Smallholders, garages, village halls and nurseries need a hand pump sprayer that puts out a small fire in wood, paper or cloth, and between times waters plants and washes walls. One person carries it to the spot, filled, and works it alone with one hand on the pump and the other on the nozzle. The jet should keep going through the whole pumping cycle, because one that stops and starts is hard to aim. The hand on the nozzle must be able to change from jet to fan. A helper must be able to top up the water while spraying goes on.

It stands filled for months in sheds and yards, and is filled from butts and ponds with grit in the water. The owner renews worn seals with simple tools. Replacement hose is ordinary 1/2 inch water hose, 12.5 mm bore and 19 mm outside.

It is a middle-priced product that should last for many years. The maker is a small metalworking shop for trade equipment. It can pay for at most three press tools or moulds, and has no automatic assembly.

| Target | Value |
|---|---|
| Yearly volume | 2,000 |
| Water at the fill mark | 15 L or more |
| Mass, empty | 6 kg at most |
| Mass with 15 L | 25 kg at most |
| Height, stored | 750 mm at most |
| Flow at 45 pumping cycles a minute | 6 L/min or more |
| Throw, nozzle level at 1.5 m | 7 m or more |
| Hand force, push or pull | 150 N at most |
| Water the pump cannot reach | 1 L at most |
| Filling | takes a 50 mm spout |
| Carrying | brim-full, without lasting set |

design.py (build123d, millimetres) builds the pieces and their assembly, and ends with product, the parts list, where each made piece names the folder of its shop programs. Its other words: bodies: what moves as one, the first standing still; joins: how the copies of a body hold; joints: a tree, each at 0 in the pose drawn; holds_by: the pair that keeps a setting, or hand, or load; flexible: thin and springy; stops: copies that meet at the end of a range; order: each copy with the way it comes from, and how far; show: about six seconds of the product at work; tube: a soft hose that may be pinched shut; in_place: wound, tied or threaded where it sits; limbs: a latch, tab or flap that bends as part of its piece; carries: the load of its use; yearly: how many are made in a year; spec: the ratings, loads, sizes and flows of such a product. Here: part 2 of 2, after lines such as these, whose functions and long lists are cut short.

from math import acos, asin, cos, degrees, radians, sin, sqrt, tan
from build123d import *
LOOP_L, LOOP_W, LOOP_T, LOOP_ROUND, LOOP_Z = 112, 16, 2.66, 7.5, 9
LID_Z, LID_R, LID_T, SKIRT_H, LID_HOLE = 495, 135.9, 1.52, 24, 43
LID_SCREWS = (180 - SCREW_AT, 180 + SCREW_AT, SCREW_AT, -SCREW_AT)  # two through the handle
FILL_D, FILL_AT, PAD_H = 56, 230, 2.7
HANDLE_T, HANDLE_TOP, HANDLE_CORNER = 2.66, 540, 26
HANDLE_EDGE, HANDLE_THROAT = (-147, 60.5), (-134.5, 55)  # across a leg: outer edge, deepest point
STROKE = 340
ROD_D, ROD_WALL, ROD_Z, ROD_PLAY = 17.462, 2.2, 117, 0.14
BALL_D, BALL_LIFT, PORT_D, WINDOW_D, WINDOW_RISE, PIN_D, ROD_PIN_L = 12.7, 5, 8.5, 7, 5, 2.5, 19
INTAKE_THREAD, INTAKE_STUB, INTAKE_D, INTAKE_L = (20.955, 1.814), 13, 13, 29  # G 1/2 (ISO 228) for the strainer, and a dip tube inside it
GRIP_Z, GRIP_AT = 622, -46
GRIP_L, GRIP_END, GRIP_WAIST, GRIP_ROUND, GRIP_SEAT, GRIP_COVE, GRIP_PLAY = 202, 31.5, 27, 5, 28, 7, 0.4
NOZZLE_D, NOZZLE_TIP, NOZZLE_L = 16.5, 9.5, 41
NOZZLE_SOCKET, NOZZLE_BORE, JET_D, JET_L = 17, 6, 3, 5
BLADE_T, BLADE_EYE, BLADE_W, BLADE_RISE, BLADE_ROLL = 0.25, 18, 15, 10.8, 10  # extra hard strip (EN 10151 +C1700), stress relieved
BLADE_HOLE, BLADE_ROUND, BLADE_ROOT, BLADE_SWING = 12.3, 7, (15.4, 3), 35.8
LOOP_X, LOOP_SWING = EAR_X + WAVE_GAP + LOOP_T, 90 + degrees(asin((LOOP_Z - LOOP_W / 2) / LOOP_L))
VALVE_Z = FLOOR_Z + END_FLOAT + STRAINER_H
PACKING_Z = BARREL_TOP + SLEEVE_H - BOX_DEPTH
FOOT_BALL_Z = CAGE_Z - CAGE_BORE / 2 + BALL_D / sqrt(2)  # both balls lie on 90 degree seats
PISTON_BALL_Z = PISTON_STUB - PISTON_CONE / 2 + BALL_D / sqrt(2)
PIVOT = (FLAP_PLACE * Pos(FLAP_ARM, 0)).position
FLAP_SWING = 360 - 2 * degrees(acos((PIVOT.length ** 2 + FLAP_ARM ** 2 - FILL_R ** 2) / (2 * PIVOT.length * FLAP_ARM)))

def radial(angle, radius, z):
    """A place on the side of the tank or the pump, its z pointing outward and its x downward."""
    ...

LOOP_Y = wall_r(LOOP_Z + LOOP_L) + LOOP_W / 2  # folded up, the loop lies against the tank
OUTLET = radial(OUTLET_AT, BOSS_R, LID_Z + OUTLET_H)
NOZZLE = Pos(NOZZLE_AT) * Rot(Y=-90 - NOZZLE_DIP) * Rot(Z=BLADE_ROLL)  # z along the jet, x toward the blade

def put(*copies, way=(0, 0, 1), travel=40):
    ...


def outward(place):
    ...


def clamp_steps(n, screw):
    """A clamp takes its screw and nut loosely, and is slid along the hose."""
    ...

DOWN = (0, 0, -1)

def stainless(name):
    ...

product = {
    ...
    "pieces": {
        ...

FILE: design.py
        "Lid screw": stainless("ISO7045 M5x12"),
        "Flange screw": stainless("ISO7045 M5x14"),
        "Flange nut": {"bought": "CLINCH M5"},
        "Outlet clamp screw": {"bought": "ISO7045 M4x25"},
        "Nozzle clamp screw": {"bought": "ISO7045 M4x12"},
        "Clamp nut": {"bought": "ISO4032 M4"},
    },

    "bodies": {
        "frame": ["Body-1"],
        "plunger": ["Plunger rod-1", "Piston-1", "Piston ring-1", "Rod pin-1", "Stop collar-1", "Rod plug-1", "Bumper-1", "Bumper-2",
                    "T-socket-1", "Grip-1", "Grip pin-1"],
        "foot ball": ["Foot ball-1"],
        "piston ball": ["Piston ball-1"],
        "flap": ["Fill flap-1"],
        "loop": ["Foot loop-1"],
    },
    "joins": [
        ["Rim wire-1", "Body-1", "crimp"], ["Bottom-1", "Body-1", "solder"],  # the bottom is seamed as well as soldered
        ["Foot ring-1", "Body-1", "solder"],  # soft solder throughout
        ["Loop bracket-1", "Foot ring-1", "weld"],  # spot welded
        ["Brace-1", "Bottom-1", "solder"], *[[f"Lid nut-{n}", "Body-1", "solder"] for n in (1, 2, 3, 4)],
        ["Backing ring-1", "Lid-1", "solder"], *[[f"Flange nut-{n}", "Backing ring-1", "press"] for n in (1, 2, 3)],
        ["Pump head-1", "Barrel-1", "solder"], ["Gland sleeve-1", "Barrel-1", "solder"], ["Barrel shoe-1", "Barrel-1", "solder"],
        ["Rod pin-1", "Plunger rod-1", "solder"], ["Rod plug-1", "Plunger rod-1", "solder"], ["Stop collar-1", "Plunger rod-1", "solder"],
        ["Foot pin-1", "Foot valve-1", "press"], ["Bumper-2", "Plunger rod-1", "press"],
        ["Piston-1", "Plunger rod-1", "glue"], ["T-socket-1", "Rod plug-1", "glue"],  # screwed, with removable thread locker
        ["Grip-1", "T-socket-1", "glue"], ["Grip pin-1", "T-socket-1", "press"],  # bedded in epoxy and pinned
        *[[f"Hose clamp-{n}", "Hose-1", "clamp"] for n in (1, 2)], *[["Hose-1", f"Hose nipple-{n}", "press"] for n in (1, 2)],  # stretched over barbs
    ],
    "joints": [
        {"name": "pump", "type": "turn-slide", "on": "frame", "moves": "plunger", "at": [0, 0, PACKING_Z], "axis": [0, 0, 1], "range": [0, STROKE],
         "holds_by": ["Packing-1", "Plunger rod-1"]},
        {"name": "foot valve", "type": "slide", "on": "frame", "moves": "foot ball", "at": [0, 0, VALVE_Z + FOOT_BALL_Z], "axis": [0, 0, 1],
         "range": [0, BALL_LIFT], "holds_by": "load"},
        {"name": "piston valve", "type": "slide", "on": "plunger", "moves": "piston ball", "at": [0, 0, ROD_Z + PISTON_BALL_Z], "axis": [0, 0, 1],
         "range": [0, BALL_LIFT], "holds_by": "load"},
        {"name": "fill", "type": "hinge", "on": "frame", "moves": "flap", "at": [PIVOT.X, PIVOT.Y, LID_Z + PAD_H], "axis": [0, 0, 1],
         "range": [0, FLAP_SWING], "holds_by": ["Wave washer-1", "Fill flap-1"]},
        {"name": "foot loop", "type": "hinge", "on": "frame", "moves": "loop", "at": [0, LOOP_Y, LOOP_Z], "axis": [-1, 0, 0],
         "range": [0, LOOP_SWING], "holds_by": ["Wave washer-2", "Foot loop-1"]},
    ],
    "limbs": [{"name": "spray", "of": "Deflector-1", "box": [[0, -BLADE_W, BLADE_ROOT[1]], [NOZZLE_L, BLADE_W, 2 * NOZZLE_L]],
               "at": list((NOZZLE * Pos(BLADE_ROOT[0], 0, BLADE_ROOT[1])).position), "axis": outward(NOZZLE * Rot(X=90)), "range": [0, BLADE_SWING]}],
    "stops": [
        {"joint": "pump.slide", "at": 0, "between": ["Bumper-1", "Gland nut-1"]},
        {"joint": "pump.slide", "at": STROKE, "between": ["Bumper-2", "Gland sleeve-1"]},
        {"joint": "foot valve", "at": 0, "between": ["Foot ball-1", "Foot valve-1"]},
        {"joint": "foot valve", "at": BALL_LIFT, "between": ["Foot ball-1", "Foot pin-1"]},
        {"joint": "piston valve", "at": 0, "between": ["Piston ball-1", "Piston-1"]},
        {"joint": "piston valve", "at": BALL_LIFT, "between": ["Piston ball-1", "Rod pin-1"]},
        *[{"joint": "fill", "at": end, "between": ["Fill flap-1", "Pump head-1"]} for end in (0, FLAP_SWING)],
        {"joint": "foot loop", "at": 0, "between": ["Foot loop-1", "Body-1"]},
        {"joint": "spray", "at": BLADE_SWING, "between": ["spray", "Nozzle-1"]},
    ],
    "order": [
        {"put": ["Bottom-1"]},
        {"group": "brace", "steps": [{"put": ["Brace-1"]}, put("Foot guide-1"), put("Guide screw-1", "Guide screw-2", way=DOWN)]},
        # The body is locked, soldered and beaded beforehand, and the wire waits in the curling die: all set in one step
        put("@brace"), put("Rim wire-1"), put("Body-1", travel=LID_Z),
        {"group": "foot ring", "steps": [{"put": ["Foot ring-1"]}, put("Loop bracket-1", way=(0, 1, 0))]}, put("@foot ring", way=DOWN),
        *[put(f"Lid nut-{n}", way=outward(radial(angle + 180, 0, 0))) for n, angle in enumerate(LID_SCREWS, 1)],
        put("Foot loop-1", way=(0, 1, 0)), put("Wave washer-2", "Wave washer-3", way=(0, 1, 0)),
        *[put(f"Loop {part}-{n}", way=(side * x, 0, 0), travel=20) for n, side in ((1, 1), (2, -1)) for part, x in (("screw", 1), ("nut", -1))],
        {"group": "lid", "steps": [
            {"put": ["Backing ring-1"]}, put("Flange nut-1", "Flange nut-2", "Flange nut-3", way=DOWN), put("Lid-1"),
            put("Fill flap-1"), put("Wave washer-1"), put("Flap screw-1"), put("Flap nut-1", way=DOWN)]},
        put("@lid"), put("Carrying handle-1", way=(-1, 0, 0)),
        *[put(copy, way=outward(radial(angle, 0, 0))) for n, angle in enumerate(LID_SCREWS, 1)
          for copy in (f"Spring washer-{n}", f"Handle screw-{n}" if angle > 90 else f"Lid screw-{n - 2}")],

        {"group": "pump", "steps": [
            {"put": ["Barrel-1"]}, put("Barrel shoe-1", way=DOWN), put("Pump head-1", travel=80), put("Gland sleeve-1"),
            {"group": "plunger", "steps": [
                {"put": ["Plunger rod-1"]}, put("Stop collar-1", way=DOWN, travel=150), put("Rod plug-1"), put("Rod pin-1", way=(1, 0, 0)),
                put("Bumper-2", travel=LID_Z), put("Piston ball-1", way=DOWN), put("Piston-1", way=DOWN), put("Piston ring-1", way=DOWN)]},
            put("@plunger", way=DOWN, travel=GRIP_Z), put("Packing-1", travel=50), put("Follower-1"), put("Gland nut-1"), put("Bumper-1"),
            {"group": "T-handle", "steps": [
                {"put": ["T-socket-1"]}, put("Grip-1", way=outward(radial(GRIP_AT, 0, 0)), travel=GRIP_L),
                put("Grip pin-1", way=outward(radial(GRIP_AT + 90, 0, 0)))]},
            put("@T-handle"),
            {"group": "outlet", "steps": [{"put": ["Hose nipple-1"]}, put("Nipple seal-1", way=outward(OUTLET * Rot(X=180)))]},
            put("@outlet", way=outward(OUTLET)),
            {"group": "foot", "steps": [
                {"put": ["Foot valve-1"]}, put("Foot ball-1"), put("Foot pin-1", way=(1, 0, 0)), put("Foot seal-1"), put("Strainer-1", way=DOWN)]},
            put("@foot", way=DOWN)]},
        put("@pump", travel=LID_Z), put("Spring washer-5", "Spring washer-6", "Spring washer-7"), put("Flange screw-1", "Flange screw-2", "Flange screw-3"),

        {"put": ["Hose-1"], "in_place": "threaded"},  # pushed on the outlet's barbs, then led through the handle
        *clamp_steps(1, "Outlet clamp screw-1"), *clamp_steps(2, "Nozzle clamp screw-1"), put("Hose nipple-2", way=outward(NOZZLE)),
        put("Deflector-1", way=outward(NOZZLE)), put("Nipple seal-2", way=outward(NOZZLE)), put("Nozzle-1", way=outward(NOZZLE)),
    ],
    "show": [
        {"move": {"fill": 110}, "seconds": 0.6}, {"move": {"fill": 0, "foot loop": LOOP_SWING}, "seconds": 0.6},
        {"move": {"foot valve": BALL_LIFT}, "seconds": 0.1}, {"move": {"pump.slide": STROKE}, "seconds": 1.1},
        {"move": {"foot valve": 0, "piston valve": BALL_LIFT}, "seconds": 0.1}, {"move": {"pump.slide": 0}, "seconds": 1.1},
        {"move": {"foot valve": BALL_LIFT, "piston valve": 0, "spray": BLADE_SWING}, "seconds": 0.3}, {"move": {"pump.slide": STROKE}, "seconds": 1},
        {"move": {"foot valve": 0, "piston valve": BALL_LIFT}, "seconds": 0.1}, {"move": {"pump.slide": 0}, "seconds": 1},
        {"move": {"piston valve": 0, "spray": 0, "foot loop": 0}, "seconds": 0.4},
    ],
    "carries": [{"on": ["Bottom-1"], "newtons": 210}],  # brimful, 21 litres
    "spec": {
        "size": [None, None, 635], "grams": 6000,
        "flows": [{"of": "water", "bar": 2, "in": [0, 0, VALVE_Z - INTAKE_L + 3], "out": list((NOZZLE * Pos(Z=NOZZLE_SOCKET + 4)).position),
                   "open": {"foot valve": BALL_LIFT, "piston valve": BALL_LIFT}, "shut": {"foot valve": 0, "piston valve": 0}, "bore": JET_D}],
        "loads": [{"on": "Carrying handle-1", "newtons": 270, "way": [0, 0, 1], "at": [HANDLE_THROAT[0], 0, HANDLE_TOP]},
                  {"joint": "pump.slide", "newtons": 150}, {"in": "Barrel-1", "bar": 6}],  # the same hand force with the jet blocked
    },
}
